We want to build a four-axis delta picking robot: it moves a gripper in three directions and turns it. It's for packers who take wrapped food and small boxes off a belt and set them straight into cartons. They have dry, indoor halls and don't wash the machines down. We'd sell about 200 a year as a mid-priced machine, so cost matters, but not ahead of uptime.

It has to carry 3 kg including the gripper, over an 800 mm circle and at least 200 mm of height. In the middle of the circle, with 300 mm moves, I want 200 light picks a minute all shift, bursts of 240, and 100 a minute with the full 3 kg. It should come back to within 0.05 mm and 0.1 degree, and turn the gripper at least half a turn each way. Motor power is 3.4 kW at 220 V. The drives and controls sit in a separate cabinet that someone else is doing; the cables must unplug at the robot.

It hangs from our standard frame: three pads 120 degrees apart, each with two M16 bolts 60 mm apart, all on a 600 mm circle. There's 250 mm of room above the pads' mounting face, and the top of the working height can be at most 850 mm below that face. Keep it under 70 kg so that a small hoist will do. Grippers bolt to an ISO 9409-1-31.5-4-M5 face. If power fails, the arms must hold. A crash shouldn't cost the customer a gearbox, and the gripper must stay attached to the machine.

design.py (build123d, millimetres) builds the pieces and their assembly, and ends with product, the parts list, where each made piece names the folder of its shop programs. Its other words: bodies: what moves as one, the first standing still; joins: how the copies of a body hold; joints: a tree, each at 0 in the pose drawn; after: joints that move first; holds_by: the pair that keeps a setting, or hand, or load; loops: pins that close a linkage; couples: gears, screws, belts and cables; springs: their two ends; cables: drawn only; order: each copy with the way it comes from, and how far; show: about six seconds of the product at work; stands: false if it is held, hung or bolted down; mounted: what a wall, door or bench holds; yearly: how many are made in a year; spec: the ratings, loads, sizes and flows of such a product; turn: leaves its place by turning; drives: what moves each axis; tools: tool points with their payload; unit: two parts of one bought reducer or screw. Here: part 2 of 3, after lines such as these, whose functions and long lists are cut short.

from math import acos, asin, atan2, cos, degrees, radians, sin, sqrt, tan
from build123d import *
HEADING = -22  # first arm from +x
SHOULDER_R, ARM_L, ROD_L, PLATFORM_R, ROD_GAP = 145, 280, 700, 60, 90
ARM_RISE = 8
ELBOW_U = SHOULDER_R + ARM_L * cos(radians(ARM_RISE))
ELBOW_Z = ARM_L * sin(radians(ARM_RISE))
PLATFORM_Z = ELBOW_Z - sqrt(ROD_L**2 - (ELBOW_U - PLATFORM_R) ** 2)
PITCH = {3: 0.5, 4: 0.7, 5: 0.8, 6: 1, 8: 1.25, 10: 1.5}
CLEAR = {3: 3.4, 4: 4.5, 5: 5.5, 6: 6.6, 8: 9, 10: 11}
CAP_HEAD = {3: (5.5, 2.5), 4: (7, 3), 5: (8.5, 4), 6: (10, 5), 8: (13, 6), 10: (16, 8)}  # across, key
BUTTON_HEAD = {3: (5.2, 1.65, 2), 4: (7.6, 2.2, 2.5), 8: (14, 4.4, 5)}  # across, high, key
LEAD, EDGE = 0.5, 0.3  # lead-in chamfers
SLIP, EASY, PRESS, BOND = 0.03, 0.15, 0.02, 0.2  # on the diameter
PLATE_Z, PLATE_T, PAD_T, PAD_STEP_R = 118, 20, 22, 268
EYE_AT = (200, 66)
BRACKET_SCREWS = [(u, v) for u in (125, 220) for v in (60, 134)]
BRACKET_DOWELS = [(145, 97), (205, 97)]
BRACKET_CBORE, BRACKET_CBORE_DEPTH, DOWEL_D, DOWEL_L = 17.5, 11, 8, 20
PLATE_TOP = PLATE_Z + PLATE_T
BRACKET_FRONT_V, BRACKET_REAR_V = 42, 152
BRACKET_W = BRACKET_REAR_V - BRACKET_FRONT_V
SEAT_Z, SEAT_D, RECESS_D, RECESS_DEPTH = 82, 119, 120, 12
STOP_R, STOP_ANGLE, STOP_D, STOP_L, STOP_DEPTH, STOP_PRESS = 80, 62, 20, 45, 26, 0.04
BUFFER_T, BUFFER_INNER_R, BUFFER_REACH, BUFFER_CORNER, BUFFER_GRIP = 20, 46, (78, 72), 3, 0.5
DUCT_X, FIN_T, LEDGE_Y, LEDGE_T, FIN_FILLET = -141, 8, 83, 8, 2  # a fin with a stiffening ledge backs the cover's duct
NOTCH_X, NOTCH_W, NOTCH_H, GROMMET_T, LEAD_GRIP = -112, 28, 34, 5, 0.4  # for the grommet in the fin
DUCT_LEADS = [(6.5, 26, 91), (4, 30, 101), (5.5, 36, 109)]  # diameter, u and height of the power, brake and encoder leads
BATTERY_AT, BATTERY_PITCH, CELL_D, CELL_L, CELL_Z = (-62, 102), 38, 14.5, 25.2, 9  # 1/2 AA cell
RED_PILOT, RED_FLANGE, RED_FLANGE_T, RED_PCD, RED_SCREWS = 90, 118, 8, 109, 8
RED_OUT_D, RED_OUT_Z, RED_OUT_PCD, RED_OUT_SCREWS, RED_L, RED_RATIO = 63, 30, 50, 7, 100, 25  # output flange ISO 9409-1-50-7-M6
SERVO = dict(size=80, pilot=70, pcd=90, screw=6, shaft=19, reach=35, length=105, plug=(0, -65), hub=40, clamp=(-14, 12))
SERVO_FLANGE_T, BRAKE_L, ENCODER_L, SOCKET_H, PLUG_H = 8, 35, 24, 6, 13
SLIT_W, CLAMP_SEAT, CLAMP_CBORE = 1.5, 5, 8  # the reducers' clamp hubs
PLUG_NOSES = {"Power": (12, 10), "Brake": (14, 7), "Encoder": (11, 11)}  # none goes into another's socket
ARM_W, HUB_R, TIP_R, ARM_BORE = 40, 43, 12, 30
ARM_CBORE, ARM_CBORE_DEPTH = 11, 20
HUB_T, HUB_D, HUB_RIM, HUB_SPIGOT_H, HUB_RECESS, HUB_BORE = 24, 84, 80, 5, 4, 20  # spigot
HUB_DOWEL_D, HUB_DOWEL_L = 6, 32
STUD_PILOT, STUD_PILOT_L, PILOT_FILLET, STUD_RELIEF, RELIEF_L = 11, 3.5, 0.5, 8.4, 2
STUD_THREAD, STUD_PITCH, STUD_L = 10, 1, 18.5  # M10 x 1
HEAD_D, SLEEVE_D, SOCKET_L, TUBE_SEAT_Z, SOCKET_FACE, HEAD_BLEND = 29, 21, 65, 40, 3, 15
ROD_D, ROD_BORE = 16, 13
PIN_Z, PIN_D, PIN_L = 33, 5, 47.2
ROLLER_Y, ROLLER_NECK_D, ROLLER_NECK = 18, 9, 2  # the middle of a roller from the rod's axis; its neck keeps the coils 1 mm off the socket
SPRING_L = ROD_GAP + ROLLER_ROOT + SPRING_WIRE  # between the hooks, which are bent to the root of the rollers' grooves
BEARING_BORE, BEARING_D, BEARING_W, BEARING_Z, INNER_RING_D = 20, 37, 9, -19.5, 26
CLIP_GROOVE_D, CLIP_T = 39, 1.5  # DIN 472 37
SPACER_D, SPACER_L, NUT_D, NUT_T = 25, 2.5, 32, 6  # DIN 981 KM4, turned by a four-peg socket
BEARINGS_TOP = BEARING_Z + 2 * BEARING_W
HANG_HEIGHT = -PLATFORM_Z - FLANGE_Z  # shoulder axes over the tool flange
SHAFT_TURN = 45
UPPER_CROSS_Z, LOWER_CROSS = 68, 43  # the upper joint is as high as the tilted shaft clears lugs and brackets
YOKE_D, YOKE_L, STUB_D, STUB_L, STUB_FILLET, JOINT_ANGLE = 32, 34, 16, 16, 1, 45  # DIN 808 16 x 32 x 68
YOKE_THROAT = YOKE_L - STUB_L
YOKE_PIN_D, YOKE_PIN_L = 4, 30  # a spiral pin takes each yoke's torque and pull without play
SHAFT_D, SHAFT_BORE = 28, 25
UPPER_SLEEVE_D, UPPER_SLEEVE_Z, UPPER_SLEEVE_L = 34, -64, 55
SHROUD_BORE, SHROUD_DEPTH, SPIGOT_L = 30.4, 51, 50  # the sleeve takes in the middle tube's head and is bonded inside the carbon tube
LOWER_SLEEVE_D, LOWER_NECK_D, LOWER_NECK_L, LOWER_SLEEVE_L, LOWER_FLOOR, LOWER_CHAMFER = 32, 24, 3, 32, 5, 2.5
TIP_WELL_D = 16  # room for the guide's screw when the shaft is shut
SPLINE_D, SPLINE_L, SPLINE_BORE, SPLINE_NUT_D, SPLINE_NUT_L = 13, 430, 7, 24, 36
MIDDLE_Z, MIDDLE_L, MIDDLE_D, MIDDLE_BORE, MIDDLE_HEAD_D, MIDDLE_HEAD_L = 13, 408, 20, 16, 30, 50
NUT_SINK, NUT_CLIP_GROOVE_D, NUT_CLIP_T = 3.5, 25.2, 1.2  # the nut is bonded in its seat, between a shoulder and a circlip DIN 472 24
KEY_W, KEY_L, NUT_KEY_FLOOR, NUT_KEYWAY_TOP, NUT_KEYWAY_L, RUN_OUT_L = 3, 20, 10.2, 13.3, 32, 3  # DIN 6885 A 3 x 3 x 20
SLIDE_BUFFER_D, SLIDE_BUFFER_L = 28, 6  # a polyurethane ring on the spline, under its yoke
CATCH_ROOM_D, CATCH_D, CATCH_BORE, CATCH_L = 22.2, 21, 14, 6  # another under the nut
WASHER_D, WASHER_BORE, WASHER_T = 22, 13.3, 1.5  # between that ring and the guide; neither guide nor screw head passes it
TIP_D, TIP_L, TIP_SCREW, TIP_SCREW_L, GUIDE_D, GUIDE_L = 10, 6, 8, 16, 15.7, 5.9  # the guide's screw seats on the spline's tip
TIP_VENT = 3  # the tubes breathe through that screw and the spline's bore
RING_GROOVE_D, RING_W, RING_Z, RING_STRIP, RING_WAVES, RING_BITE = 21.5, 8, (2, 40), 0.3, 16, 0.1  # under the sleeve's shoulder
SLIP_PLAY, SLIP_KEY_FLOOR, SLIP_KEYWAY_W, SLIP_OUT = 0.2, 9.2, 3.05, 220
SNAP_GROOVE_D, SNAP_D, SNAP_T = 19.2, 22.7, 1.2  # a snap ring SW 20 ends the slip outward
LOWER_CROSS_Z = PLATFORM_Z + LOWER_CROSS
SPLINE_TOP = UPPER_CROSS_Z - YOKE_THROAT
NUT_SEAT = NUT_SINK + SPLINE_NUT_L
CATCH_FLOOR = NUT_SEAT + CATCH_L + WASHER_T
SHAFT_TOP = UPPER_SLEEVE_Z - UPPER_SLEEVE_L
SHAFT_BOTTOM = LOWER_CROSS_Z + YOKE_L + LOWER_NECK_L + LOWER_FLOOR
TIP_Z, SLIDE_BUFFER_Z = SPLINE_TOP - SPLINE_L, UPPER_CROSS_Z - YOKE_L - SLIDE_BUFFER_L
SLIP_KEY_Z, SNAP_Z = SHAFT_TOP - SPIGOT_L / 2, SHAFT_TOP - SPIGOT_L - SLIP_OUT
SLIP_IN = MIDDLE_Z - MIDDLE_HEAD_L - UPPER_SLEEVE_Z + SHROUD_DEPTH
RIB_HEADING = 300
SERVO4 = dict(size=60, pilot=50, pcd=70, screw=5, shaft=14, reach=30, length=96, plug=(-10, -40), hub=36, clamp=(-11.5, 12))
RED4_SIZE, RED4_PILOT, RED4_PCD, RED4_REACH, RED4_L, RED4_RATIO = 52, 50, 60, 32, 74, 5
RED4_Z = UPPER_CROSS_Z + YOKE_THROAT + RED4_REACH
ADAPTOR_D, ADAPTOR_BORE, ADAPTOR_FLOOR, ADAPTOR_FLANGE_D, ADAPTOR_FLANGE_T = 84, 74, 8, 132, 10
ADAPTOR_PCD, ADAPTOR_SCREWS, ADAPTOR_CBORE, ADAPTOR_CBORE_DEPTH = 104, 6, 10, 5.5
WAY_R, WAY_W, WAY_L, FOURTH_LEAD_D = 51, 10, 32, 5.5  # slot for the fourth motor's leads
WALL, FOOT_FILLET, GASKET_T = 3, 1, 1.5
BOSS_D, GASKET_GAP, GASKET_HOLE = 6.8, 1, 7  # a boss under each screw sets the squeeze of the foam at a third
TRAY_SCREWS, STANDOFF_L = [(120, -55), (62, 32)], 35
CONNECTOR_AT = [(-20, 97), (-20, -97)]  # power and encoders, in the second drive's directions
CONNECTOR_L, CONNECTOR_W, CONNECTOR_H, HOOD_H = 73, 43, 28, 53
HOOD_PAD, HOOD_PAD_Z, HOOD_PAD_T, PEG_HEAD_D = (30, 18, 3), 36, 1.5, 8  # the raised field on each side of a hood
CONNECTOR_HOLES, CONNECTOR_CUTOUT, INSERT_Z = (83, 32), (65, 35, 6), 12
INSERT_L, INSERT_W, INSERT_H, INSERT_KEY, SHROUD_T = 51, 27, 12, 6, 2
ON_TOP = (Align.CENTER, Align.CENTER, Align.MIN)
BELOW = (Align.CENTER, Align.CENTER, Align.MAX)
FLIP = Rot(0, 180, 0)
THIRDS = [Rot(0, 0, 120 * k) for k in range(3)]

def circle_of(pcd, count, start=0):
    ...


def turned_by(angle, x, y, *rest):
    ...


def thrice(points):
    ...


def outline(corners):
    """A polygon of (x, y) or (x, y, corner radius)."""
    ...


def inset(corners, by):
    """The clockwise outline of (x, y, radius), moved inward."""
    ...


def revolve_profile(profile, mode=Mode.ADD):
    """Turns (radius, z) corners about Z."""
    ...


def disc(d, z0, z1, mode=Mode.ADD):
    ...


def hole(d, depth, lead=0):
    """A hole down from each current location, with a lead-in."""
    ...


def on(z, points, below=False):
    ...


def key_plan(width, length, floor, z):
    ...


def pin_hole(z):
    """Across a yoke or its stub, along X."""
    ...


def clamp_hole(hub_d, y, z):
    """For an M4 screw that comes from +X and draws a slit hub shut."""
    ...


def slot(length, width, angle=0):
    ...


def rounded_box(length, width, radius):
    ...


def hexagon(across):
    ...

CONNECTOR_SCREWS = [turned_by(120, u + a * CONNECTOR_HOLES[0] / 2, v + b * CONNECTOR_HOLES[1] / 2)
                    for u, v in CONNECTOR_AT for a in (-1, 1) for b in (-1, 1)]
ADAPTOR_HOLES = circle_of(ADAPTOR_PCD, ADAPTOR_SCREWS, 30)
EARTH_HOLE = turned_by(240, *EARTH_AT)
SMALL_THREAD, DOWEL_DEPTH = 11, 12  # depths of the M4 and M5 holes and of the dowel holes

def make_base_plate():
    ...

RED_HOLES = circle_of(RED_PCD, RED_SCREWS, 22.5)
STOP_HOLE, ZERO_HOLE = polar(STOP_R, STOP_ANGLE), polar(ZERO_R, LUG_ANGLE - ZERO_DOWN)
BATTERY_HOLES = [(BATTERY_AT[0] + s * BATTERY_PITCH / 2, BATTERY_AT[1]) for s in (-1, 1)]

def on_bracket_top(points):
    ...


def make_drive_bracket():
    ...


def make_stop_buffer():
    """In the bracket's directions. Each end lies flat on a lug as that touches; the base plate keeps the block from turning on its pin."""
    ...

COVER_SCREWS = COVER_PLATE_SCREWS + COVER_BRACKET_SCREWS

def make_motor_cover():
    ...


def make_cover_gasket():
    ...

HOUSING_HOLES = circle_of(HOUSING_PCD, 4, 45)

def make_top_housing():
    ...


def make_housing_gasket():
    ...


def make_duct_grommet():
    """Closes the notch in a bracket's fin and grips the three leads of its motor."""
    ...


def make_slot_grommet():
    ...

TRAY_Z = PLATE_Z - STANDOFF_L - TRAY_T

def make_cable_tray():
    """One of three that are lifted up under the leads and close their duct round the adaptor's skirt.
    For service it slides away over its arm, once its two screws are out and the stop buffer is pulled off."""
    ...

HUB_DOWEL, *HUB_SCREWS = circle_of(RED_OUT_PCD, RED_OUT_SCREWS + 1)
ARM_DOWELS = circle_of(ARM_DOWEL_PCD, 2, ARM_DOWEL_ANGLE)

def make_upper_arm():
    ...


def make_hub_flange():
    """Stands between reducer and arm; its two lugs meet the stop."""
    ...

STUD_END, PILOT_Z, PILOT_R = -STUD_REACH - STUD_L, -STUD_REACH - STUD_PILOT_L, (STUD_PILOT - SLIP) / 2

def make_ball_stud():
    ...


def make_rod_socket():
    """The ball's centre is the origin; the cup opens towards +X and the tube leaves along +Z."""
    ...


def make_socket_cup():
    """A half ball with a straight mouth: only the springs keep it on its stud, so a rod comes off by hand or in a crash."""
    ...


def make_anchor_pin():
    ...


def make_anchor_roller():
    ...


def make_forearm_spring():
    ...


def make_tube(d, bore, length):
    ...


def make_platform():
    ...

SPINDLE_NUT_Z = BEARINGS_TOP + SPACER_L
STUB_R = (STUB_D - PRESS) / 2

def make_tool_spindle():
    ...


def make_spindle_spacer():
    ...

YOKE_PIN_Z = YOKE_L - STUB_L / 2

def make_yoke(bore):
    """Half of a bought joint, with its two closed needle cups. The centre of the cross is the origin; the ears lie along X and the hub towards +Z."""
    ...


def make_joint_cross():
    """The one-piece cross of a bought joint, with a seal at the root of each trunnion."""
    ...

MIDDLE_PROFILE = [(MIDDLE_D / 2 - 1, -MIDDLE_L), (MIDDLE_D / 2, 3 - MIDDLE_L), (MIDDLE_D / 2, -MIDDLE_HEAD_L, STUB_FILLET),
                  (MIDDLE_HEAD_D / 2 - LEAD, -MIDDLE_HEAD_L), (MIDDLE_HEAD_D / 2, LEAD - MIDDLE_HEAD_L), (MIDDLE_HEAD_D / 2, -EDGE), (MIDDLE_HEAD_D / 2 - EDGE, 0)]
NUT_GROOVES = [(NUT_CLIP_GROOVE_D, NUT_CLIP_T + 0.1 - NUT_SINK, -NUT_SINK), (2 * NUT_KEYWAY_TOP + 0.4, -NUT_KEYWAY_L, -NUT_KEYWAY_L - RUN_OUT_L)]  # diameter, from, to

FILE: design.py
SNAP_GROOVE = (SNAP_Z - MIDDLE_Z, SNAP_Z - MIDDLE_Z - SNAP_T - 0.1)
SLIP_KEYWAY_L, SLIP_KEYWAY_Z = SLIP_IN + SLIP_OUT + KEY_L + 4, SLIP_KEY_Z + (SLIP_IN - SLIP_OUT) / 2 - MIDDLE_Z


def make_middle_tube():
    """Its head holds the spline's nut and the catch, its bore guides the spline's tip, and its shank stands in the upper sleeve."""
    root, (top, bottom) = SNAP_GROOVE_D / 2, SNAP_GROOVE
    with BuildPart() as tube:
        revolve_profile([(0, -MIDDLE_L), *MIDDLE_PROFILE, (0, 0)])
        hole(SPLINE_NUT_D + SLIP, NUT_SEAT, LEAD)
        hole(CATCH_ROOM_D, CATCH_FLOOR)
        hole(MIDDLE_BORE, MIDDLE_L)
        with on(-CATCH_FLOOR, [(0, 0)]):
            hole(MIDDLE_BORE, LEAD, LEAD)
        with on(-MIDDLE_L, [(0, 0)], below=True):
            hole(MIDDLE_BORE, LEAD, LEAD)
        for groove in NUT_GROOVES:
            disc(*groove, Mode.SUBTRACT)
        Box(KEY_W, NUT_KEYWAY_TOP, NUT_KEYWAY_L, align=(Align.CENTER, Align.MIN, Align.MAX), mode=Mode.SUBTRACT)
        extrude(key_plan(SLIP_KEYWAY_W, SLIP_KEYWAY_L, SLIP_KEY_FLOOR, SLIP_KEYWAY_Z), KEY_W, mode=Mode.SUBTRACT)
        revolve_profile([(root, top), (MIDDLE_D, top), (MIDDLE_D, bottom), (root, bottom)], Mode.SUBTRACT)
    return tube.part


def make_catch_washer():
    with BuildPart() as washer:
        disc(WASHER_D, -WASHER_T, 0)
        hole(WASHER_BORE, WASHER_T)
    return washer.part


SPIGOT_R, SPIGOT_END = (SHAFT_BORE - BOND) / 2, -UPPER_SLEEVE_L - SPIGOT_L
UPPER_PROFILE = [(SPIGOT_R - LEAD, SPIGOT_END), (SPIGOT_R, SPIGOT_END + LEAD), (SPIGOT_R, -UPPER_SLEEVE_L), (UPPER_SLEEVE_D / 2 - LEAD, -UPPER_SLEEVE_L),
                 (UPPER_SLEEVE_D / 2, LEAD - UPPER_SLEEVE_L), (UPPER_SLEEVE_D / 2, -EDGE), (UPPER_SLEEVE_D / 2 - EDGE, 0)]
RING_GROOVES = [(-UPPER_SLEEVE_L - z, -UPPER_SLEEVE_L - z - RING_W - 0.1) for z in RING_Z]


def make_upper_sleeve():
    """Its spigot holds the two tolerance rings, and between them the key, in a window that the carbon tube covers."""
    with BuildPart() as sleeve:
        revolve_profile([(0, SPIGOT_END), *UPPER_PROFILE, (0, 0)])
        hole(SHROUD_BORE, SHROUD_DEPTH, LEAD)
        with on(-SHROUD_DEPTH, [(0, 0)]):
            hole(MIDDLE_D + SLIP_PLAY, -SPIGOT_END, STUB_FILLET)
        for ends in RING_GROOVES:
            disc(RING_GROOVE_D, *ends, Mode.SUBTRACT)
        extrude(key_plan(KEY_W, KEY_L, SLIP_KEY_FLOOR, SLIP_KEY_Z - UPPER_SLEEVE_Z), 2 * KEY_W, mode=Mode.SUBTRACT)
    return sleeve.part


LOWER_BODY_Z = STUB_L + LOWER_NECK_L
LOWER_TOP = LOWER_BODY_Z + LOWER_SLEEVE_L
LOWER_PROFILE = [(STUB_R - LEAD, 0), (STUB_R, LEAD), (STUB_R, STUB_L, STUB_FILLET), (LOWER_NECK_D / 2, STUB_L), (LOWER_NECK_D / 2, LOWER_BODY_Z, STUB_FILLET),
                 (LOWER_SLEEVE_D / 2 - LOWER_CHAMFER, LOWER_BODY_Z), (LOWER_SLEEVE_D / 2, LOWER_BODY_Z + LOWER_CHAMFER),
                 (LOWER_SLEEVE_D / 2, LOWER_TOP - LEAD), (LOWER_SLEEVE_D / 2 - LEAD, LOWER_TOP)]


def make_lower_sleeve():
    with BuildPart() as sleeve:
        revolve_profile([(0, 0), *LOWER_PROFILE, (0, LOWER_TOP)])
        pin_hole(STUB_L / 2)
        with Locations((0, 0, LOWER_TOP)):
            hole(SHAFT_D + BOND, LOWER_SLEEVE_L - LOWER_FLOOR, LEAD)
            hole(TIP_WELL_D, LOWER_SLEEVE_L)
    return sleeve.part


def make_shaft_guide():
    """Keeps the spline's tip off the middle tube's wall; at the end of the slide its top meets the catch washer."""
    r = GUIDE_D / 2
    with BuildPart() as guide:
        revolve_profile([(0, 0), (r - 0.2, 0), (r, -0.2), (r, LEAD - GUIDE_L), (r - LEAD, -GUIDE_L), (0, -GUIDE_L)])
        hole(TIP_D + 0.1, GUIDE_L, LEAD)
    return guide.part


ADAPTOR_SEAT = RED4_Z - PLATE_TOP
ADAPTOR_BOTTOM = ADAPTOR_SEAT - ADAPTOR_FLOOR
RED4_HOLES = circle_of(RED4_PCD, 4, 45)
SKIRT_END = TRAY_Z - 1.5 - PLATE_TOP  # its skirt reaches through the trays and walls the leads off from the turning joint
ADAPTOR_PROFILE = [((ADAPTOR_D - EASY) / 2 - 1, SKIRT_END), ((ADAPTOR_D - EASY) / 2, SKIRT_END + 1), ((ADAPTOR_D - EASY) / 2, 0),
                   (ADAPTOR_FLANGE_D / 2, 0), (ADAPTOR_FLANGE_D / 2, ADAPTOR_FLANGE_T)]


def make_adaptor_ring():
    with BuildPart() as adaptor:
        revolve_profile([(0, SKIRT_END), *ADAPTOR_PROFILE, (0, ADAPTOR_FLANGE_T)])
        with on(SKIRT_END, [(0, 0)], below=True):
            hole(ADAPTOR_BORE, ADAPTOR_BOTTOM - SKIRT_END, 1)
        with Locations((0, 0, ADAPTOR_FLANGE_T)):
            hole(ADAPTOR_BORE, ADAPTOR_FLANGE_T - ADAPTOR_SEAT, 1)
        with Locations((0, 0, ADAPTOR_SEAT)):
            hole(RED4_PILOT, ADAPTOR_FLOOR, LEAD)
        with on(ADAPTOR_SEAT, RED4_HOLES):
            hole(CLEAR[5], ADAPTOR_FLOOR)
        with on(ADAPTOR_FLANGE_T, ADAPTOR_HOLES):
            hole(CLEAR[5], ADAPTOR_FLANGE_T)
            hole(ADAPTOR_CBORE, ADAPTOR_CBORE_DEPTH)
        with on(ADAPTOR_FLANGE_T, HOUSING_HOLES):
            hole(4, ADAPTOR_FLANGE_T)
        extrude(Pos(WAY_R, 0) * slot(WAY_L, WAY_W, 90), ADAPTOR_FLANGE_T, mode=Mode.SUBTRACT)
    return adaptor.part


# ================================================================ Bought drives

def servo_section(servo):
    """The square frame, relieved at its corners for the screws and the key."""
    with BuildSketch() as sketch:
        RectangleRounded(servo["size"], servo["size"], 4)
        with PolarLocations(servo["pcd"] / 2 + 10, 4, 45):
            RectangleRounded(34, 30, 7, mode=Mode.SUBTRACT)
    return sketch.sketch


def plug_place(servo, x, z, angle=0):
    """On the +Y side of a motor; the lead leaves along the place's X."""
    return Pos(x, servo["size"] / 2 + SOCKET_H, z) * Rot(-90, 0, 0) * Rot(0, 0, angle)


def plug_nose(kind):
    """One cut corner keys it."""
    x, y = (side / 2 for side in PLUG_NOSES[kind])
    return [(-x, y, 0), (x - 3, y, 0), (x, y - 3, 0), (x, -y, 0), (-x, -y, 0)]


def plug_socket(place, kind):
    extrude(place * rounded_box(18, 16, 2), -SOCKET_H - 1)
    extrude(place * outline(inset(plug_nose(kind), PRESS)[::-1]), 1 - SOCKET_H, mode=Mode.SUBTRACT)


def make_plug(kind):
    with BuildPart() as plug:
        extrude(rounded_box(24, 16, 3), PLUG_H)
        chamfer(plug.edges().group_by(Axis.Z)[-1], 1)
        extrude(outline(plug_nose(kind)[::-1]), 1 - SOCKET_H)
        chamfer(plug.edges().group_by(Axis.Z)[0], LEAD)
    return plug.part


def make_servo_stator(servo, plug):
    size, length = servo["size"], servo["length"]
    with BuildPart() as stator:
        extrude(servo_section(servo), -length)
        extrude(rounded_box(size, size, 6), -SERVO_FLANGE_T)
        revolve_profile([(0, 0), (servo["pilot"] / 2, 0), (servo["pilot"] / 2, 3 - LEAD), (servo["pilot"] / 2 - LEAD, 3), (0, 3)])
        disc(servo["shaft"] + 1.06, -length, 3, Mode.SUBTRACT)
        disc(size * 0.55 + 1, 13.9 - length, -17.9, Mode.SUBTRACT)
        with on(0, circle_of(servo["pcd"], 4, 45)):
            hole(CLEAR[servo["screw"]], SERVO_FLANGE_T)
        plug_socket(plug, "Power")
    return stator.part


def make_servo_rotor(servo, brake):
    length, tail = servo["length"], servo["length"] + BRAKE_L * brake
    with BuildPart() as rotor:
        revolve_profile([(0, 0), (servo["shaft"] / 2, 0), (servo["shaft"] / 2, servo["reach"] - 1), (servo["shaft"] / 2 - 1, servo["reach"]), (0, servo["reach"])])
        disc(servo["shaft"] + 1, -length + 1, 0)
        disc(servo["size"] * 0.55, 14 - length, -18)  # magnets
        disc(9, -tail - 12, -length + 1)
        disc(30, -tail - 12, -tail - 10)  # code disc
        if brake:
            disc(56, -length - 12, -length - 8)  # brake disc
    return rotor.part


def make_servo_brake(plug):
    top = -SERVO["length"]
    with BuildPart() as brake:
        extrude(Pos(0, 0, top) * servo_section(SERVO), -BRAKE_L)
        disc(12, top - BRAKE_L, top, Mode.SUBTRACT)
        disc(58, top - 12.2, top - 7.8, Mode.SUBTRACT)
        plug_socket(plug, "Brake")
    return brake.part


def make_servo_encoder(servo, top, plug):
    with BuildPart() as encoder:
        extrude(Pos(0, 0, top) * servo_section(servo), -ENCODER_L)
        disc(servo["size"] * 0.6, top - ENCODER_L + 8, top, Mode.SUBTRACT)
        plug_socket(plug, "Encoder")
    return encoder.part


def clamp_place(servo, z):
    """The screw of a reducer's clamp hub, for a motor flange at z."""
    return Pos(CLAMP_SEAT, servo["clamp"][0], z + servo["clamp"][1]) * Rot(0, 90, 0)


def motor_seat(servo, z):
    with on(z, [(0, 0)], below=True):
        hole(servo["pilot"] + SLIP, 4, LEAD)
    with on(z, circle_of(servo["pcd"], 4, 45), below=True):
        hole(servo["screw"], 15)
    with Locations(clamp_place(servo, z) * Pos(0, 0, servo["size"] / 2)):
        hole(CLAMP_CBORE, servo["size"] / 2)  # for the key that tightens the clamp hub


def make_reducer_housing():
    with BuildPart() as housing:
        r = (RED_PILOT - SLIP) / 2
        revolve_profile([(0, 20), (r - 1, 20), (r, 19), (r, 0), (RED_FLANGE / 2, 0), (RED_FLANGE / 2, -RED_FLANGE_T),
                         (47.5, -RED_FLANGE_T), (47.5, -62), (0, -62)])
        extrude(Pos(0, 0, -RED_L) * rounded_box(SERVO["size"], SERVO["size"], 6), RED_L - 62)
        for d, z0, z1 in [(RED_OUT_D + SLIP, 12, 20), (76.06, -30, 12), (70, -56, -30), (40.06, -RED_L, -56)]:
            disc(d, z0, z1, Mode.SUBTRACT)
        with on(0, RED_HOLES):
            hole(CLEAR[5], RED_FLANGE_T)
        motor_seat(SERVO, -RED_L)
    return housing.part


def make_reducer_output():
    with BuildPart() as output:
        r = (RED_OUT_D - SLIP) / 2
        revolve_profile([(0, RED_OUT_Z), (r - LEAD, RED_OUT_Z), (r, RED_OUT_Z - LEAD), (r, 11.95), (38, 11.95), (38, -29.95), (0, -29.95)])
        with Locations((0, 0, RED_OUT_Z)):
            hole(31.5, 6, LEAD)
        with on(RED_OUT_Z, HUB_SCREWS):
            hole(6, 13)
        with on(RED_OUT_Z, [HUB_DOWEL]):
            hole(HUB_DOWEL_D + SLIP, 7, LEAD)
    return output.part


def make_reducer_input(servo, length, sun_d, sun_from, sun_to):
    """The clamp hub that takes the motor's shaft, and the sun wheel."""
    with BuildPart() as hub:
        disc(servo["hub"], 6 - length, sun_from)
        disc(sun_d, sun_from, sun_to)
        with on(6 - length, [(0, 0)], below=True):
            hole(servo["shaft"] + PRESS, servo["reach"] - 5, LEAD)
            Box(SLIT_W, servo["hub"], servo["reach"] - 8, align=(Align.CENTER, Align.MAX, Align.MAX), mode=Mode.SUBTRACT)
        clamp_hole(servo["hub"], servo["clamp"][0], servo["clamp"][1] - length)
    return hub.part


def make_fourth_reducer():
    with BuildPart() as housing:
        r = (RED4_PILOT - SLIP) / 2
        extrude(rounded_box(RED4_SIZE, RED4_SIZE, 5), -44)
        extrude(Pos(0, 0, -RED4_L) * rounded_box(SERVO4["size"], SERVO4["size"], 6), RED4_L - 44)
        revolve_profile([(0, 0), (r, 0), (r, 3 - LEAD), (r - LEAD, 3), (17, 3), (17, 10), (0, 10)])
        for d, z0, z1 in [(20.06, -14, 10), (42, -40, -14), (36.06, -RED4_L, -40)]:
            disc(d, z0, z1, Mode.SUBTRACT)
        with on(0, RED4_HOLES):
            hole(5, 12)
        motor_seat(SERVO4, -RED4_L)
    return housing.part


def make_fourth_output():
    with BuildPart() as output:
        revolve_profile([(0, RED4_REACH), (STUB_R - LEAD, RED4_REACH), (STUB_R, RED4_REACH - LEAD), (STUB_R, RED4_REACH - STUB_L, STUB_FILLET),
                         (10, RED4_REACH - STUB_L), (10, -14.05), (20.5, -14.05), (20.5, -26), (0, -26)])
        pin_hole(RED4_REACH - STUB_L / 2)
    return output.part


# ================================================================ Other bought parts

SPLINE_R = (SPLINE_D - PRESS) / 2
BALL_TRACKS = [(0, s * SPLINE_D / 2) for s in (-1, 1)]
TIP_THREAD = TIP_SCREW_L + 4


def make_spline_shaft():
    tip, shoulder = TIP_D / 2, TIP_L - SPLINE_L
    with BuildPart() as shaft:
        revolve_profile([(SPLINE_BORE / 2, 0), (SPLINE_R - LEAD, 0), (SPLINE_R, -LEAD), (SPLINE_R, shoulder), (tip, shoulder),
                         (tip, -SPLINE_L), (SPLINE_BORE / 2, -SPLINE_L)])
        disc(TIP_SCREW, -SPLINE_L, TIP_THREAD - SPLINE_L, Mode.SUBTRACT)
        with on(shoulder, BALL_TRACKS):
            Cylinder(1.2, -shoulder - STUB_L, align=ON_TOP, mode=Mode.SUBTRACT)
        pin_hole(-STUB_L / 2)
    return shaft.part


def make_spline_nut():
    with BuildPart() as nut:
        r = SPLINE_NUT_D / 2
        revolve_profile([(SPLINE_R + SLIP, 0), (r - EDGE, 0), (r, -EDGE), (r, EDGE - SPLINE_NUT_L), (r - EDGE, -SPLINE_NUT_L), (SPLINE_R + SLIP, -SPLINE_NUT_L)])
        with on(-4, BALL_TRACKS):
            Cylinder(1.17, SPLINE_NUT_L - 8, align=BELOW)  # rows of balls
        extrude(key_plan(KEY_W, KEY_L, NUT_KEY_FLOOR, -SPLINE_NUT_L / 2), KEY_W, mode=Mode.SUBTRACT)
    return nut.part


def make_key():
    with BuildPart() as key:
        extrude(key_plan(KEY_W, KEY_L, 0, 0), KEY_W)
    return key.part


def make_locknut():
    with BuildPart() as nut:
        revolve_profile([(BEARING_BORE / 2, 0), (NUT_D / 2 - 3, 0), (NUT_D / 2, 1.5), (NUT_D / 2, NUT_T), (BEARING_BORE / 2, NUT_T)])
        with PolarLocations(NUT_D / 2, 4):
            Box(4, 4, NUT_T, align=ON_TOP, mode=Mode.SUBTRACT)
    return nut.part


def make_circlip(d, bore, thickness, gap):
    with BuildPart() as ring:
        disc(d, 0, thickness)
        disc(bore, 0, thickness, Mode.SUBTRACT)
        Box(d, gap, thickness, align=(Align.MIN, Align.CENTER, Align.MIN), mode=Mode.SUBTRACT)
    return ring.part


def make_tolerance_ring():
    """A split band of spring strip whose waves press on the middle tube; its gap lies over the keyway."""
    wave = RING_GROOVE_D / 2 - MIDDLE_D / 2 + RING_BITE - RING_STRIP / 2
    with BuildPart() as ring:
        disc(RING_GROOVE_D, -RING_W, 0)
        hole(RING_GROOVE_D - 2 * RING_STRIP, RING_W)
        with Locations((0, 0, -1)), PolarLocations((RING_GROOVE_D - RING_STRIP) / 2, RING_WAVES):
            Box(wave, 1, RING_W - 2, align=(Align.MAX, Align.CENTER, Align.MAX))
        Box(KEY_W + 1, RING_GROOVE_D, RING_W, align=(Align.CENTER, Align.MIN, Align.MAX), mode=Mode.SUBTRACT)
    return ring.part


def shank(size, length):
    r, tip = size / 2, 0.6 * PITCH[size]
    return [(r, 0), (r, tip - length), (r - tip, -length), (0, -length)]


def make_cap_screw(size, length):
    across, key = CAP_HEAD[size]
    with BuildPart() as screw:
        revolve_profile([(0, size), (0.45 * across, size), (across / 2, 0.9 * size), (across / 2, 0), *shank(size, length)])
        extrude(Pos(0, 0, size) * hexagon(key), -0.55 * size, mode=Mode.SUBTRACT)
    return screw.part


def make_button_screw(size, length, flange=0, vent=0):
    across, high, key = BUTTON_HEAD[size]
    with BuildPart() as screw:
        with BuildSketch(Plane.XZ):
            with BuildLine():
                RadiusArc((0.6 * key, high), (across / 2, 0.15 * high), 0.6 * across)
                Polyline((across / 2, 0.15 * high), (across / 2, 0), *shank(size, length), (0, high), (0.6 * key, high))
            make_face()
        revolve(axis=Axis.Z)
        if flange:
            disc(flange, 0, 0.4 * high)
        if vent:
            disc(vent, -length, high, Mode.SUBTRACT)
        extrude(Pos(0, 0, high) * hexagon(key), -0.6 * high, mode=Mode.SUBTRACT)
    return screw.part


def make_dowel(d, length):
    with BuildPart() as dowel:
        disc(d, 0, length)
        chamfer(dowel.edges().filter_by(GeomType.CIRCLE), d / 10)
    return dowel.part


def make_standoff():
    with BuildPart() as standoff:
        extrude(hexagon(7), STANDOFF_L)
        revolve_profile([(0, 0), *shank(4, 8)])
        with Locations((0, 0, STANDOFF_L)):
            hole(4, 10)
    return standoff.part


def make_eyebolt():
    with BuildPart() as eye:
        revolve_profile([(0, 12), (5, 12), (11, 6), (11, 0), *shank(10, 17)])
        with Locations((0, 0, 30)):
            Torus(16.5, 4.5, rotation=(90, 0, 0))
    return eye.part


def make_washer(d, bore, thickness):
    with BuildPart() as washer:
        disc(d, 0, thickness)
        disc(bore, 0, thickness, Mode.SUBTRACT)
    return washer.part


def make_cell():
    with BuildPart() as cell:
        revolve_profile([(0, 0), (CELL_D / 2, 0, 0.5), (CELL_D / 2, CELL_L - 1, 0.5), (2.2, CELL_L - 1), (2.2, CELL_L), (0, CELL_L)])
    return cell.part


def make_cell_holder():
    with BuildPart() as box:
        extrude(rounded_box(BATTERY_PITCH + 8, 12, 3), 2)
        extrude(rounded_box(CELL_L + 5, CELL_D + 3, 1), CELL_Z + 4)
        with Locations((0, 0, CELL_Z)):
            Cylinder(CELL_D / 2, CELL_L, rotation=(0, 90, 0), mode=Mode.SUBTRACT)
            Box(CELL_L, CELL_D, CELL_D, align=ON_TOP, mode=Mode.SUBTRACT)
        with on(2, [(s * BATTERY_PITCH / 2, 0) for s in (-1, 1)]):
            hole(CLEAR[3], 2)
    return box.part


def make_earth_lug():
    with BuildPart() as lug:
        extrude(Pos(5, 0) * slot(20, 10), 1)
        with Locations((12, 0, 2.5)):
            Cylinder(2.5, 8, rotation=(0, 90, 0))
        with Locations((0, 0, 1)):
            hole(5.3, 1)
    return lug.part


def insert_face(pins):
    """The shroud round the pins, or the block of sockets that enters it; one cut corner keys both."""
    x, y = INSERT_L / 2, INSERT_W / 2
    block = [(-x, y, 0), (x - INSERT_KEY, y, 0), (x, y - INSERT_KEY, 0), (x, -y, 0), (-x, -y, 0)]
    with BuildSketch() as sketch:
        if pins:
            RectangleRounded(INSERT_L + 2 * SHROUD_T, INSERT_W + 2 * SHROUD_T, SHROUD_T)
            add(outline(block[::-1]), mode=Mode.SUBTRACT)
        else:
            add(outline([corner[:2] for corner in inset(block, 0.1)][::-1]))
    return sketch.sketch


def make_connector_base(pins):
    length, width = CONNECTOR_HOLES
    with BuildPart() as base:
        extrude(rounded_box(length + 10, CONNECTOR_W, 4), 4)
        extrude(rounded_box(CONNECTOR_L, CONNECTOR_W, 4), CONNECTOR_H)
        extrude(rounded_box(*CONNECTOR_CUTOUT), INSERT_Z, mode=Mode.SUBTRACT)
        extrude(Pos(0, 0, CONNECTOR_H) * insert_face(pins), INSERT_H)
        with Locations((0, 0, 4)), GridLocations(length, width, 2, 2):
            hole(CLEAR[4], 4)
        with Locations((-14, 0, 17), (14, 0, 17)):
            Cylinder(3, CONNECTOR_W + 8, rotation=(90, 0, 0))  # lever pivots
    return base.part


def make_connector_hood(pins):
    half = CONNECTOR_L / 2
    with BuildPart() as hood:
        side = [(-half, 0), (half, 0), (half, 19), (half - 9, HOOD_H), (9 - half, HOOD_H), (-half, 19)]
        extrude(Plane.XZ * outline(side), CONNECTOR_W / 2, both=True)
        fillet(hood.edges().filter_by_position(Axis.Z, 1, HOOD_H).filter_by(lambda e: abs(e.center().Y) > 1 or e.center().Z > 30), 3)
        extrude(Plane.XZ * Pos(0, HOOD_PAD_Z) * rounded_box(*HOOD_PAD), CONNECTOR_W / 2 + HOOD_PAD_T, both=True)
        extrude(rounded_box(*CONNECTOR_CUTOUT), INSERT_H, mode=Mode.SUBTRACT)
        extrude(insert_face(pins), INSERT_H)
        with Locations((0, 0, HOOD_H)):
            hole(25, 12, 1)  # M25 entry for the cable to the cabinet
        with Locations((-22, 0, 10), (22, 0, 10)):
            for s in (-1, 1):
                with Locations((0, s * (CONNECTOR_W / 2 + 1.5), 0)):
                    Cylinder(2.5, 5, rotation=(90, 0, 0))  # locking pegs
                with Locations((0, s * (CONNECTOR_W / 2 + 4), 0)):
                    Cylinder(PEG_HEAD_D / 2, 2, rotation=(90, 0, 0))
    return hood.part


def make_connector_lever():
    half = CONNECTOR_L / 2
    with BuildPart() as lever:
        cheek = [(8, 11, 4), (20, 11, 4), (half + 1.3, 36), (half + 1.3, 46), (15, 44, 4), (8, 24, 4)]
        extrude(Plane.XZ * outline(cheek), CONNECTOR_W / 2 + 2.5, both=True)
        Box(CONNECTOR_L + 0.4, CONNECTOR_W + 1, 2 * HOOD_H, mode=Mode.SUBTRACT)
        for x, z, r in [(14, 17, 3), (22, CONNECTOR_H + 10, 2.5)]:
            with Locations((x, 0, z)):
                Cylinder(r + 0.02, 2 * CONNECTOR_W, rotation=(90, 0, 0), mode=Mode.SUBTRACT)
    return lever.part


# ================================================================ Places

BASE = Pos(0, 0, HANG_HEIGHT) * Rot(0, 0, HEADING)
UNITS = [BASE * t for t in THIRDS]
DRIVES = [u * Pos(SHOULDER_R, 0, 0) * Rot(90, 0, 0) for u in UNITS]  # x outward, y up, z away from the motor
BRACKETS = [d * Pos(0, 0, -BRACKET_REAR_V) for d in DRIVES]
REDUCERS = [b * Pos(0, 0, SEAT_Z) for b in BRACKETS]
MOTORS = [r * Pos(0, 0, -RED_L) for r in REDUCERS]
OUTPUTS = [r * Rot(0, 0, ARM_RISE) for r in REDUCERS]
ARMS = [d * Rot(0, 0, ARM_RISE) * Pos(0, 0, -ARM_W / 2) for d in DRIVES]
COVERS = [b * Pos(0, 0, -GASKET_GAP) for b in BRACKETS]
ADAPTOR = BASE * Rot(0, 0, RIB_HEADING) * Pos(0, 0, PLATE_TOP)
HOUSING = ADAPTOR * Pos(0, 0, ADAPTOR_FLANGE_T + GASKET_GAP)
REDUCER4 = ADAPTOR * Pos(0, 0, ADAPTOR_SEAT) * Rot(0, 0, -90) * FLIP
MOTOR4 = REDUCER4 * Pos(0, 0, -RED4_L)
MOTOR_SEATS = [(m, SERVO) for m in MOTORS] + [(MOTOR4, SERVO4)]
CONNECTORS = [UNITS[1] * Pos(u, v, PLATE_TOP) for u, v in CONNECTOR_AT]
EARTH_WASHER_T = 0.6
EARTH = BASE * Pos(*EARTH_HOLE, PLATE_Z - EARTH_WASHER_T) * Rot(0, 0, 150) * Rot(180, 0, 0)
PLATFORM = BASE * Pos(0, 0, PLATFORM_Z)
SHAFT = Pos(0, 0, HANG_HEIGHT) * Rot(0, 0, SHAFT_TURN)
SLIDE = SHAFT * Rot(0, 0, 90)
SLEEVE = SLIDE * Pos(0, 0, UPPER_SLEEVE_Z)
MIDDLE = SLIDE * Pos(0, 0, MIDDLE_Z)
SPLINE_NUT = MIDDLE * Pos(0, 0, -NUT_SINK)
SPINDLE = SHAFT * Pos(0, 0, PLATFORM_Z)
BEARINGS = [PLATFORM * Pos(0, 0, z) for z in (BEARING_Z, BEARINGS_TOP - BEARING_W)]
CROSSES = [SHAFT * Pos(0, 0, z) for z in (UPPER_CROSS_Z, LOWER_CROSS_Z)]
YOKES = [CROSSES[0], CROSSES[0] * Rot(0, 0, 90) * FLIP, CROSSES[1] * Rot(0, 0, 90), CROSSES[1] * FLIP]  # from the top; the inner two lie in one plane

BRAKE_Z, ENCODER_Z = -SERVO["length"] - BRAKE_L / 2, -SERVO["length"] - BRAKE_L - ENCODER_L / 2
SHOULDER_PLUGS = [plug_place(SERVO, 0, z, 180) for z in (SERVO["plug"][1], BRAKE_Z, ENCODER_Z)]
FOURTH_PLUGS = [plug_place(SERVO4, *SERVO4["plug"], -90), plug_place(SERVO4, -SERVO4["plug"][0], -SERVO4["length"] - ENCODER_L / 2, -90)]
PLUGS = [m * p for m in MOTORS for p in SHOULDER_PLUGS] + [MOTOR4 * p for p in FOURTH_PLUGS]

SIDES = [(k, s) for k in range(3) for s in (1, -1)]

ROD_SLOPE = degrees(atan2(ELBOW_U - PLATFORM_R, ELBOW_Z - PLATFORM_Z))
RODS = [UNITS[k] * Pos(PLATFORM_R, s * ROD_GAP / 2, PLATFORM_Z) * Rot(0, ROD_SLOPE, 0) * Rot(0, 0, -90 * s) for k, s in SIDES]  # x towards its partner
SOCKETS = [rod * end for rod in RODS for end in (Pos(0, 0, ROD_L) * Rot(180, 0, 0), Pos())]  # elbow, platform
PINS = [s * Pos(0, 0, PIN_Z) * Rot(90, 0, 0) for s in SOCKETS]
SPRING_SPOTS = [(2 * k, y, z) for k in range(3) for z in (ROD_L - PIN_Z, PIN_Z) for y in (-ROLLER_Y, ROLLER_Y)]

if __name__ == "__main__":
    bracket, cover, cover_gasket, arm, hub = make_drive_bracket(), make_motor_cover(), make_cover_gasket(), make_upper_arm(), make_hub_flange()
    stud, socket, cup, pin, roller = make_ball_stud(), make_rod_socket(), make_socket_cup(), make_anchor_pin(), make_anchor_roller()
    spring, rod_tube = make_forearm_spring(), make_tube(ROD_D, ROD_BORE, ROD_L - 2 * TUBE_SEAT_Z)
    yoke, cross, yoke_pin = make_yoke(STUB_D), make_joint_cross(), make_tube(YOKE_PIN_D, 2, YOKE_PIN_L)
    reducer, output, sun = make_reducer_housing(), make_reducer_output(), make_reducer_input(SERVO, RED_L, 60, -55.9, -30.1)
    stator, rotor = make_servo_stator(SERVO, SHOULDER_PLUGS[0]), make_servo_rotor(SERVO, True)
    brake, encoder = make_servo_brake(SHOULDER_PLUGS[1]), make_servo_encoder(SERVO, -SERVO["length"] - BRAKE_L, SHOULDER_PLUGS[2])
    power_plug, brake_plug, encoder_plug = (make_plug(kind) for kind in PLUG_NOSES)
    holder, cell, eyebolt, tray, grommet = make_cell_holder(), make_cell(), make_eyebolt(), make_cable_tray(), make_duct_grommet()
    stop_pin, buffer = make_dowel(STOP_D, STOP_L), make_stop_buffer()
    lever, key, tolerance_ring = make_connector_lever(), make_key(), make_tolerance_ring()
    inner_ring, outer_ring = make_tube(INNER_RING_D, BEARING_BORE, BEARING_W), make_tube(BEARING_D, INNER_RING_D + 0.1, BEARING_W)
    dowel, hub_dowel = make_dowel(DOWEL_D, DOWEL_L), make_dowel(HUB_DOWEL_D, HUB_DOWEL_L)
    m3x8, m4x12, m4x16, m5x16, m5x20 = (make_cap_screw(*s) for s in [(3, 8), (4, 12), (4, 16), (5, 16), (5, 20)])
    m6x20, m6x50, m10x25 = (make_cap_screw(*s) for s in [(6, 20), (6, 50), (10, 25)])
    button_m3, button_m4, tray_screw, standoff = make_button_screw(3, 6, 6.9), make_button_screw(4, 12), make_button_screw(4, 8), make_standoff()
    assembly = Compound(children=[
        BASE * Pos(0, 0, PLATE_Z) * make_base_plate(),  # Base plate-1
        *[b * bracket for b in BRACKETS],  # Drive bracket
        *[b * p * Pos(0, 0, -DOWEL_DEPTH) * dowel for b in BRACKETS for p in on_bracket_top(BRACKET_DOWELS)],  # Bracket dowel
        *[BASE * Pos(x, y, PLATE_TOP - BRACKET_CBORE_DEPTH) * m10x25 for x, y in thrice(BRACKET_SCREWS)],  # Bracket screw
        *[Pos((u * Pos(*EYE_AT, PLATE_TOP)).position) * eyebolt for u in UNITS],  # Eyebolt
        *[b * Pos(*STOP_HOLE, BRACKET_W - STOP_DEPTH) * stop_pin for b in BRACKETS],  # Stop pin
        *[b * Pos(0, 0, BRACKET_W) * buffer for b in BRACKETS],  # Stop buffer
        *[b * Pos(NOTCH_X, PLATE_Z, (FIN_T - GROMMET_T) / 2) * grommet for b in BRACKETS],  # Duct grommet
        *[r * reducer for r in REDUCERS],  # Shoulder reducer
        *[o * output for o in OUTPUTS],  # Shoulder reducer output
        *[r * sun for r in REDUCERS],  # Shoulder reducer input
        *[r * Pos(x, y, -RED_FLANGE_T) * FLIP * m5x20 for r in REDUCERS for x, y in RED_HOLES],  # Reducer screw
        *[m * clamp_place(s, 0) * m4x16 for m, s in MOTOR_SEATS],  # Hub clamp screw
        *[m * stator for m in MOTORS],  # Shoulder motor
        *[m * rotor for m in MOTORS],  # Shoulder rotor
        *[m * brake for m in MOTORS],  # Shoulder brake
        *[m * encoder for m in MOTORS],  # Shoulder encoder
        *[m * Pos(x, y, -SERVO_FLANGE_T) * FLIP * m6x20 for m in MOTORS for x, y in circle_of(SERVO["pcd"], 4, 45)],  # Motor screw
        *[p * power_plug for p in PLUGS[0::3]],  # Power plug
        *[p * brake_plug for p in PLUGS[1:9:3]],  # Brake plug
        *[p * encoder_plug for p in PLUGS[2::3] + PLUGS[-1:]],  # Encoder plug
        *[b * Pos(*BATTERY_AT) * FLIP * holder for b in BRACKETS],  # Cell holder
        *[b * Pos(*BATTERY_AT, -CELL_Z) * Rot(0, 90, 0) * Pos(0, 0, -CELL_L / 2) * cell for b in BRACKETS],  # Encoder cell
        *[b * Pos(x, y, -2) * FLIP * m3x8 for b in BRACKETS for x, y in BATTERY_HOLES],  # Battery screw
        *[b * Pos(0, 0, -GASKET_T) * cover_gasket for b in BRACKETS],  # Cover gasket
        *[c * cover for c in COVERS],  # Motor cover
        *[c * Pos(x, y, -WALL) * FLIP * button_m4 for c in COVERS for x, y in COVER_SCREWS],  # Cover screw
        *[a * Pos(0, 0, -HUB_T) * hub for a in ARMS],  # Hub flange
        *[a * Pos(*HUB_DOWEL, HUB_RECESS - HUB_T - 6) * hub_dowel for a in ARMS],  # Hub dowel
        *[a * Pos(x, y, -DOWEL_L / 2) * dowel for a in ARMS for x, y in ARM_DOWELS],  # Arm dowel
        *[a * arm for a in ARMS],  # Upper arm
        *[a * Pos(x, y, ARM_W - ARM_CBORE_DEPTH) * m6x50 for a in ARMS for x, y in HUB_SCREWS],  # Arm screw
        *[s * Rot(0, -90, 0) * stud for s in SOCKETS],  # Ball stud
        *[s * socket for s in SOCKETS],  # Rod socket
        *[s * Rot(0, 90, 0) * cup for s in SOCKETS],  # Socket cup
        *[p * pin for p in PINS],  # Anchor pin
        *[p * end * Pos(0, 0, ROLLER_Y) * roller for p in PINS for end in (Pos(), FLIP)],  # Anchor roller
        *[p * end * Pos(0, 0, PIN_L / 2) * button_m3 for p in PINS for end in (Pos(), FLIP)],  # Roller screw
        *[r * Pos(0, 0, TUBE_SEAT_Z) * rod_tube for r in RODS],  # Forearm tube
        *[RODS[i] * Pos((ROD_GAP - SPRING_L) / 2, y, z) * Rot(0, 90, 0) * spring for i, y, z in SPRING_SPOTS],  # Forearm spring
        PLATFORM * make_platform(),  # Platform-1
        *[b * outer_ring for b in BEARINGS],  # Spindle bearing outer
        *[b * inner_ring for b in BEARINGS],  # Spindle bearing inner
        PLATFORM * Pos(0, 0, BEARINGS_TOP) * make_circlip(CLIP_GROOVE_D, CLIP_GROOVE_D - 6, CLIP_T, 8),  # Retaining ring-1
        SPINDLE * make_tool_spindle(),  # Tool spindle-1
        SPINDLE * Pos(0, 0, BEARINGS_TOP) * make_spindle_spacer(),  # Spindle spacer-1
        SPINDLE * Pos(0, 0, SPINDLE_NUT_Z) * make_locknut(),  # Locknut-1
        *[y * yoke for y in YOKES[:1] + YOKES[2:]],  # Yoke
        YOKES[1] * make_yoke(SPLINE_D),  # Spline yoke-1
        *[c * cross for c in CROSSES],  # Joint cross
        *[y * Pos(-YOKE_PIN_L / 2, 0, YOKE_PIN_Z) * Rot(0, 90, 0) * yoke_pin for y in YOKES],  # Yoke pin
        SLIDE * Pos(0, 0, SPLINE_TOP) * make_spline_shaft(),  # Spline shaft-1
        SLIDE * Pos(0, 0, SLIDE_BUFFER_Z) * make_tube(SLIDE_BUFFER_D, SPLINE_D - BUFFER_GRIP, SLIDE_BUFFER_L),  # Slide buffer-1
        SLIDE * Pos(0, 0, TIP_Z + GUIDE_L) * make_shaft_guide(),  # Shaft guide-1
        SLIDE * Pos(0, 0, TIP_Z) * FLIP * make_button_screw(TIP_SCREW, TIP_SCREW_L, vent=TIP_VENT),  # Guide screw-1
        MIDDLE * make_middle_tube(),  # Middle tube-1
        SPLINE_NUT * make_spline_nut(),  # Spline nut-1
        SPLINE_NUT * Pos(0, NUT_KEY_FLOOR, -SPLINE_NUT_L / 2) * key,  # Nut key-1
        SPLINE_NUT * make_circlip(NUT_CLIP_GROOVE_D, NUT_CLIP_GROOVE_D - 5, NUT_CLIP_T, 5),  # Nut circlip-1
        MIDDLE * Pos(0, 0, -NUT_SEAT - CATCH_L) * make_tube(CATCH_D, CATCH_BORE, CATCH_L),  # Catch buffer-1
        MIDDLE * Pos(0, 0, -NUT_SEAT - CATCH_L) * make_catch_washer(),  # Catch washer-1
        SLIDE * Pos(0, 0, SNAP_Z - SNAP_T) * make_circlip(SNAP_D, SNAP_GROOVE_D, SNAP_T, 2),  # Snap ring-1
        SLEEVE * make_upper_sleeve(),  # Upper sleeve-1
        *[SLEEVE * Pos(0, 0, top) * tolerance_ring for top, _ in RING_GROOVES],  # Tolerance ring
        SLIDE * Pos(0, SLIP_KEY_FLOOR + 0.05, SLIP_KEY_Z) * key,  # Sleeve key-1
        SLIDE * Pos(0, 0, SHAFT_BOTTOM) * make_tube(SHAFT_D, SHAFT_BORE, SHAFT_TOP - SHAFT_BOTTOM),  # Shaft tube-1
        SLIDE * Pos(0, 0, LOWER_CROSS_Z + YOKE_THROAT) * make_lower_sleeve(),  # Lower sleeve-1
        ADAPTOR * make_adaptor_ring(),  # Adaptor ring-1
        ADAPTOR * Pos(WAY_R, 0) * make_slot_grommet(),  # Slot grommet-1
        *[ADAPTOR * Pos(x, y, ADAPTOR_FLANGE_T - ADAPTOR_CBORE_DEPTH) * m5x16 for x, y in ADAPTOR_HOLES],  # Adaptor screw
        REDUCER4 * make_fourth_reducer(),  # Fourth reducer-1
        SHAFT * Pos(0, 0, RED4_Z) * FLIP * make_fourth_output(),  # Fourth reducer output-1
        REDUCER4 * make_reducer_input(SERVO4, RED4_L, 40, -39.9, -26.1),  # Fourth reducer input-1
        *[ADAPTOR * Pos(x, y, ADAPTOR_BOTTOM) * FLIP * m5x16 for x, y in RED4_HOLES],  # Fourth reducer screw
        MOTOR4 * make_servo_stator(SERVO4, FOURTH_PLUGS[0]),  # Fourth motor-1
        MOTOR4 * make_servo_rotor(SERVO4, False),  # Fourth rotor-1
        MOTOR4 * make_servo_encoder(SERVO4, -SERVO4["length"], FOURTH_PLUGS[1]),  # Fourth encoder-1
        *[MOTOR4 * Pos(x, y, -SERVO_FLANGE_T) * FLIP * m5x20 for x, y in circle_of(SERVO4["pcd"], 4, 45)],  # Fourth motor screw
        ADAPTOR * Pos(0, 0, ADAPTOR_FLANGE_T) * make_housing_gasket(),  # Housing gasket-1
        HOUSING * make_top_housing(),  # Top housing-1
        *[HOUSING * Pos(x, y, WALL) * button_m4 for x, y in HOUSING_HOLES],  # Housing screw
        CONNECTORS[0] * make_connector_base(pins=True),  # Power connector base-1
        CONNECTORS[0] * Pos(0, 0, CONNECTOR_H) * make_connector_hood(pins=False),  # Power connector hood-1
        *[CONNECTORS[0] * Rot(0, 0, a) * lever for a in (0, 180)],  # Power connector lever
        CONNECTORS[1] * make_connector_base(pins=False),  # Encoder connector base-1
        CONNECTORS[1] * Pos(0, 0, CONNECTOR_H) * make_connector_hood(pins=True),  # Encoder connector hood-1
        *[CONNECTORS[1] * Rot(0, 0, a) * lever for a in (0, 180)],  # Encoder connector lever
        *[BASE * Pos(x, y, PLATE_TOP + 4) * m4x12 for x, y in CONNECTOR_SCREWS],  # Connector screw
        EARTH * FLIP * make_washer(10, 5.3, EARTH_WASHER_T),  # Earth washer-1
        EARTH * make_earth_lug(),  # Earth lug-1
        EARTH * Pos(0, 0, 1) * make_cap_screw(5, 10),  # Earth screw-1
        *[BASE * Pos(x, y, PLATE_Z) * FLIP * standoff for x, y in thrice(TRAY_SCREWS)],  # Standoff
        *[u * Pos(0, 0, TRAY_Z) * tray for u in UNITS],  # Cable tray
        *[BASE * Pos(x, y, TRAY_Z) * FLIP * tray_screw for x, y in thrice(TRAY_SCREWS)],  # Tray screw
    ])


# ================================================================ Product

def at(place, x=0, y=0, z=0):
    return list((place * Pos(x, y, z)).position)


def way(place, x=0, y=0, z=1):
    return list((place * Pos(x, y, z)).position - place.position)


def copies(name, count, group=0):
    """The names of one group of copies."""
    return [f"{name}-{group * count + n + 1}" for n in range(count)]


def nth(n, *names):
    return [f"{name}-{n + 1}" for name in names]


def made(name, material, finish, **more):
    return {name: {"folder": name.lower().replace(" ", "_"), "material": material, "finish": finish, **more}}


def bought(name, article, finish=None, material=None, grams=None, **more):
    given = {"bought": article, "finish": finish, "material": material, "grams": grams, **more}
    return {name: {k: v for k, v in given.items() if v is not None}}


def threads(size, points, z0, z1, male=False, pitch=None):
    return [{"male": male, "d": size, "pitch": pitch or PITCH[size], "from": [x, y, z0], "to": [x, y, z1]} for x, y in points]


def clamp_thread(servo, length):
    place = clamp_place(servo, -length)
    return [{"male": False, "d": 4, "pitch": PITCH[4], "from": at(place, z=-CLAMP_SEAT - SLIT_W / 2), "to": at(place, z=-18)}]


def put(names, direction=None, travel=None, **more):
    return {"put": names, **({"from": direction, "travel": travel} if direction else {}), **more}


def cable(d, finish, *corners):
    """A lead along straight runs, with bends of a little over three diameters' radius."""
    points = [Vector(c) for c in corners]
    runs = [(b - a).normalized() for a, b in zip(points, points[1:])]
    through = [(points[0], runs[0])]
    for corner, before, after in zip(points[1:], runs, runs[1:]):
        back = 3.3 * d * tan(radians(before.get_angle(after)) / 2)
        through += [(corner - before * back, before), (corner + after * back, after)]
    through.append((points[-1], runs[-1]))
    return {"d": d, "finish": finish, "through": [["base", list(p), list(t)] for p, t in through]}


def shoulder_lead(k, plug, start, *ring):
    """From a connector down into the tray, round the adaptor, along a cover's duct and into a plug."""
    (d, duct_u, level), finish = DUCT_LEADS[plug], LEAD_COLOURS[plug]
    end = PLUGS[3 * k + plug] * Pos(12, 0, PLUG_H / 2)
    v = -(DRIVES[k].inverse() * end).position.Z
    tray = [at(UNITS[j], u, w, level) for j, u, w in (start, *ring)]
    return cable(d, finish, at(UNITS[start[0]], *start[1:], PLATE_TOP + INSERT_Z), *tray, at(UNITS[k], duct_u, v - 40, level), at(end, 70), at(end))


def cell_tag(k, pole, out=CELL_Z + 4):
    return at(BRACKETS[k], BATTERY_AT[0] + pole * (CELL_L / 2 + 1), BATTERY_AT[1], -out)


def cell_lead(k, pole, finish):
    """From one pole of a cell holder to the encoder's plug."""
    plug = PLUGS[3 * k + 2] * Pos(12, 5 * pole, PLUG_H - 3)
    return cable(1.6, finish, cell_tag(k, pole), cell_tag(k, pole, 135 - 5 * pole), at(plug, 38), at(plug))


def fourth_lead(plug, finish, level, *ring):
    """From a plug of the fourth motor down the housing's rib and through the tray to a connector."""
    end = PLUGS[9 + plug] * Pos(12, 0, PLUG_H / 2)
    side = (ADAPTOR.inverse() * end).position.Y
    tray = [at(UNITS[j], u, v, level) for j, u, v in ring]
    return cable(FOURTH_LEAD_D, finish, at(end), at(end, 15), at(ADAPTOR, WAY_R, side, 25), at(ADAPTOR, WAY_R, side, level - PLATE_TOP), *tray,
                 at(UNITS[ring[-1][0]], *ring[-1][1:], PLATE_TOP + INSERT_Z))


UP, DOWN = [0, 0, 1], [0, 0, -1]
POWER, BRAKE, SIGNAL = range(3)
LEAD_COLOURS = ["orange plastic", "black plastic", "green plastic"]
SERVO_NAME = "AC servo motor 80 mm, 1 kW, 220 V, 3000 rpm, 3.2 Nm, with 24 V brake and 23-bit absolute encoder"
SERVO4_NAME = "AC servo motor 60 mm, 400 W, 220 V, 3000 rpm, 1.27 Nm, with 23-bit absolute encoder"
REDUCER_NAME = "planetary reducer 25:1, size 090, flange output ISO 9409-1-50-7-M6, preloaded bearings, lip seal, 2 arcmin"
REDUCER4_NAME = "planetary reducer 5:1, 52 mm, 16 mm shaft in 6004 bearings, cross-drilled, 3 arcmin"
SPLINE_NAME = "hollow ball spline 13 x 430 with keyed nut 24 x 36, 28 Nm, ends machined"
JOINT_NAME = "universal joint DIN 808 32 x 68, sealed needle bearings, greased for life, 4000 rpm, hubs bored and cross-drilled to order"
BEARING_NAME = "angular contact ball bearing 71904 C 2RZ, 20 x 37 x 9, matched back to back, light preload"
CONNECTOR_NAMES = {"Power": "heavy-duty connector 10B, 18 poles and earth, 500 V 16 A, pins in the base, two levers",
                   "Encoder": "heavy-duty connector 10B, 42 poles and earth, 250 V 10 A, sockets in the base, two levers"}
BLACK, ANODISED, WHITE = "#1c1c1e paint", "#1c1c1e anodised", "#f4f4f4 plastic"
ROD_NAMES = [f"rod {k + 1}{'a' if s > 0 else 'b'}" for k, s in SIDES]
YOKE_COPIES = ["Yoke-1", "Spline yoke-1", "Yoke-2", "Yoke-3"]
YOKE_SHAFTS = ["Fourth reducer output-1", "Spline shaft-1", "Lower sleeve-1", "Tool spindle-1"]
MID_STROKE = 42


def yoke_set(n):
    return [YOKE_COPIES[n], *nth(n, "Yoke pin")]


def universal_joint(n):
    return YOKE_COPIES[2 * n:2 * n + 2] + nth(n, "Joint cross")


def bracket_steps(k):
    out = way(DRIVES[k])
    return [
        {"group": f"bracket {k + 1}", "steps": [put(nth(k, "Drive bracket")), put(copies("Bracket dowel", 2, k), UP, 20), put(nth(k, "Stop pin"), out, 30),
                                               put(nth(k, "Duct grommet"), UP, 40)]},
        put([f"@bracket {k + 1}"], DOWN, 30), put(copies("Bracket screw", 4, k), UP, 40), put(nth(k, "Eyebolt"), UP, 25)]


def motor_steps(k):
    back = way(DRIVES[k], z=-1)
    return [
        put(nth(k, "Shoulder motor", "Shoulder rotor", "Shoulder brake", "Shoulder encoder"), back, 50), put(copies("Motor screw", 4, k), back, 180),
        put(nth(k, "Hub clamp screw"), way(MOTORS[k], 1, 0, 0), 130),  # it comes in the reducer and is only tightened here
        put(nth(k, "Cell holder"), back, 20), put(copies("Battery screw", 2, k), back, 20), put(nth(k, "Encoder cell"), back, 20),
        put(nth(k, "Power plug", "Brake plug", "Encoder plug"), UP, 15)]


def arm_steps(k):
    out, back = way(DRIVES[k]), way(DRIVES[k], z=-1)
    return [
        put(nth(k, "Shoulder reducer", "Shoulder reducer output", "Shoulder reducer input"), back, 130), put(copies("Reducer screw", RED_SCREWS, k), back, 100),
        put(nth(k, "Stop buffer"), out, 22),
        {"group": f"arm {k + 1}", "steps": [put(nth(k, "Hub flange")), put(nth(k, "Hub dowel"), out, 35), put(copies("Arm dowel", 2, k), out, 15),
                                           put(nth(k, "Upper arm"), out, 20),
                                           put([f"Ball stud-{4 * k + 1}"], back, 25), put([f"Ball stud-{4 * k + 3}"], out, 25)]},
        put([f"@arm {k + 1}"], out, 22), put(copies("Arm screw", RED_OUT_SCREWS, k), out, 72)]


def rod_steps(i):
    """The sockets are bonded in one jig for all six rods: its two pegs in the cups' seats set their distance and make them face one way."""
    ends = (2 * i, 2 * i + 1)
    steps = [put(nth(i, "Forearm tube")), *[put(nth(n, "Rod socket"), way(SOCKETS[n], z=-1), 35) for n in ends]]
    for n in ends:
        steps += [put(nth(n, "Socket cup"), way(SOCKETS[n], 1, 0, 0), 20), put(nth(n, "Anchor pin"), way(PINS[n]), 40)]
        for m, side in ((2 * n, 1), (2 * n + 1, -1)):
            steps += [put(nth(m, "Anchor roller"), way(PINS[n], z=side), 15), put(nth(m, "Roller screw"), way(PINS[n], z=side), 10)]
    return [{"group": ROD_NAMES[i], "steps": steps}, put(["@" + ROD_NAMES[i]], way(RODS[i], -1, 0, 0), 15)]


def tool_to(x, y, drop, turn, seconds):
    move = {"axis 4": turn, "overload slip": 0}
    for k in range(3):
        u, v = turned_by(-HEADING - 120 * k, x, y)
        u, down = u + PLATFORM_R - SHOULDER_R, drop - PLATFORM_Z
        reach = sqrt(u**2 + down**2)
        below_level = atan2(down, u) - acos((ARM_L**2 + reach**2 + v**2 - ROD_L**2) / (2 * ARM_L * reach))
        move[f"axis {k + 1}"] = round(degrees(below_level) + ARM_RISE, 1) + 0
    return {"move": move, "seconds": seconds}


def visit(x, y, turn):
    return [tool_to(x, y, 100, turn, 0.9), tool_to(x, y, 220, turn, 0.45), tool_to(x, y, 100, turn, 0.45)]


def pin_in(n):
    return put(nth(n, "Yoke pin"), way(YOKES[n], 1, 0, 0), 35)


product = {
    "name": "Four-axis delta picking robot, 800 mm, 3 kg",
    "yearly": 200,
    "pieces": {
        **made("Base plate", "aluminium 6061-T6", BLACK),
        **made("Drive bracket", "aluminium A356", BLACK),
        **made("Motor cover", "ABS", WHITE),
        **made("Top housing", "ABS", WHITE),
        **made("Cable tray", "aluminium 5052-H32", "#f4f4f4 paint"),
        **made("Cover gasket", "foam", "light grey plastic"),
        **made("Housing gasket", "foam", "light grey plastic"),
        **made("Duct grommet", "rubber EPDM", "black rubber"),
        **made("Slot grommet", "rubber EPDM", "black rubber"),
        **made("Stop buffer", "TPU", "black rubber"),
        **made("Upper arm", "aluminium 7075-T6", ANODISED),
        **made("Hub flange", "aluminium 7075-T6", ANODISED),
        **made("Ball stud", "stainless steel 420", "stainless steel", threads=threads(STUD_THREAD, [(0, 0)], PILOT_Z - RELIEF_L, STUD_END, True, STUD_PITCH)),
        **made("Rod socket", "aluminium 7075-T6", ANODISED),
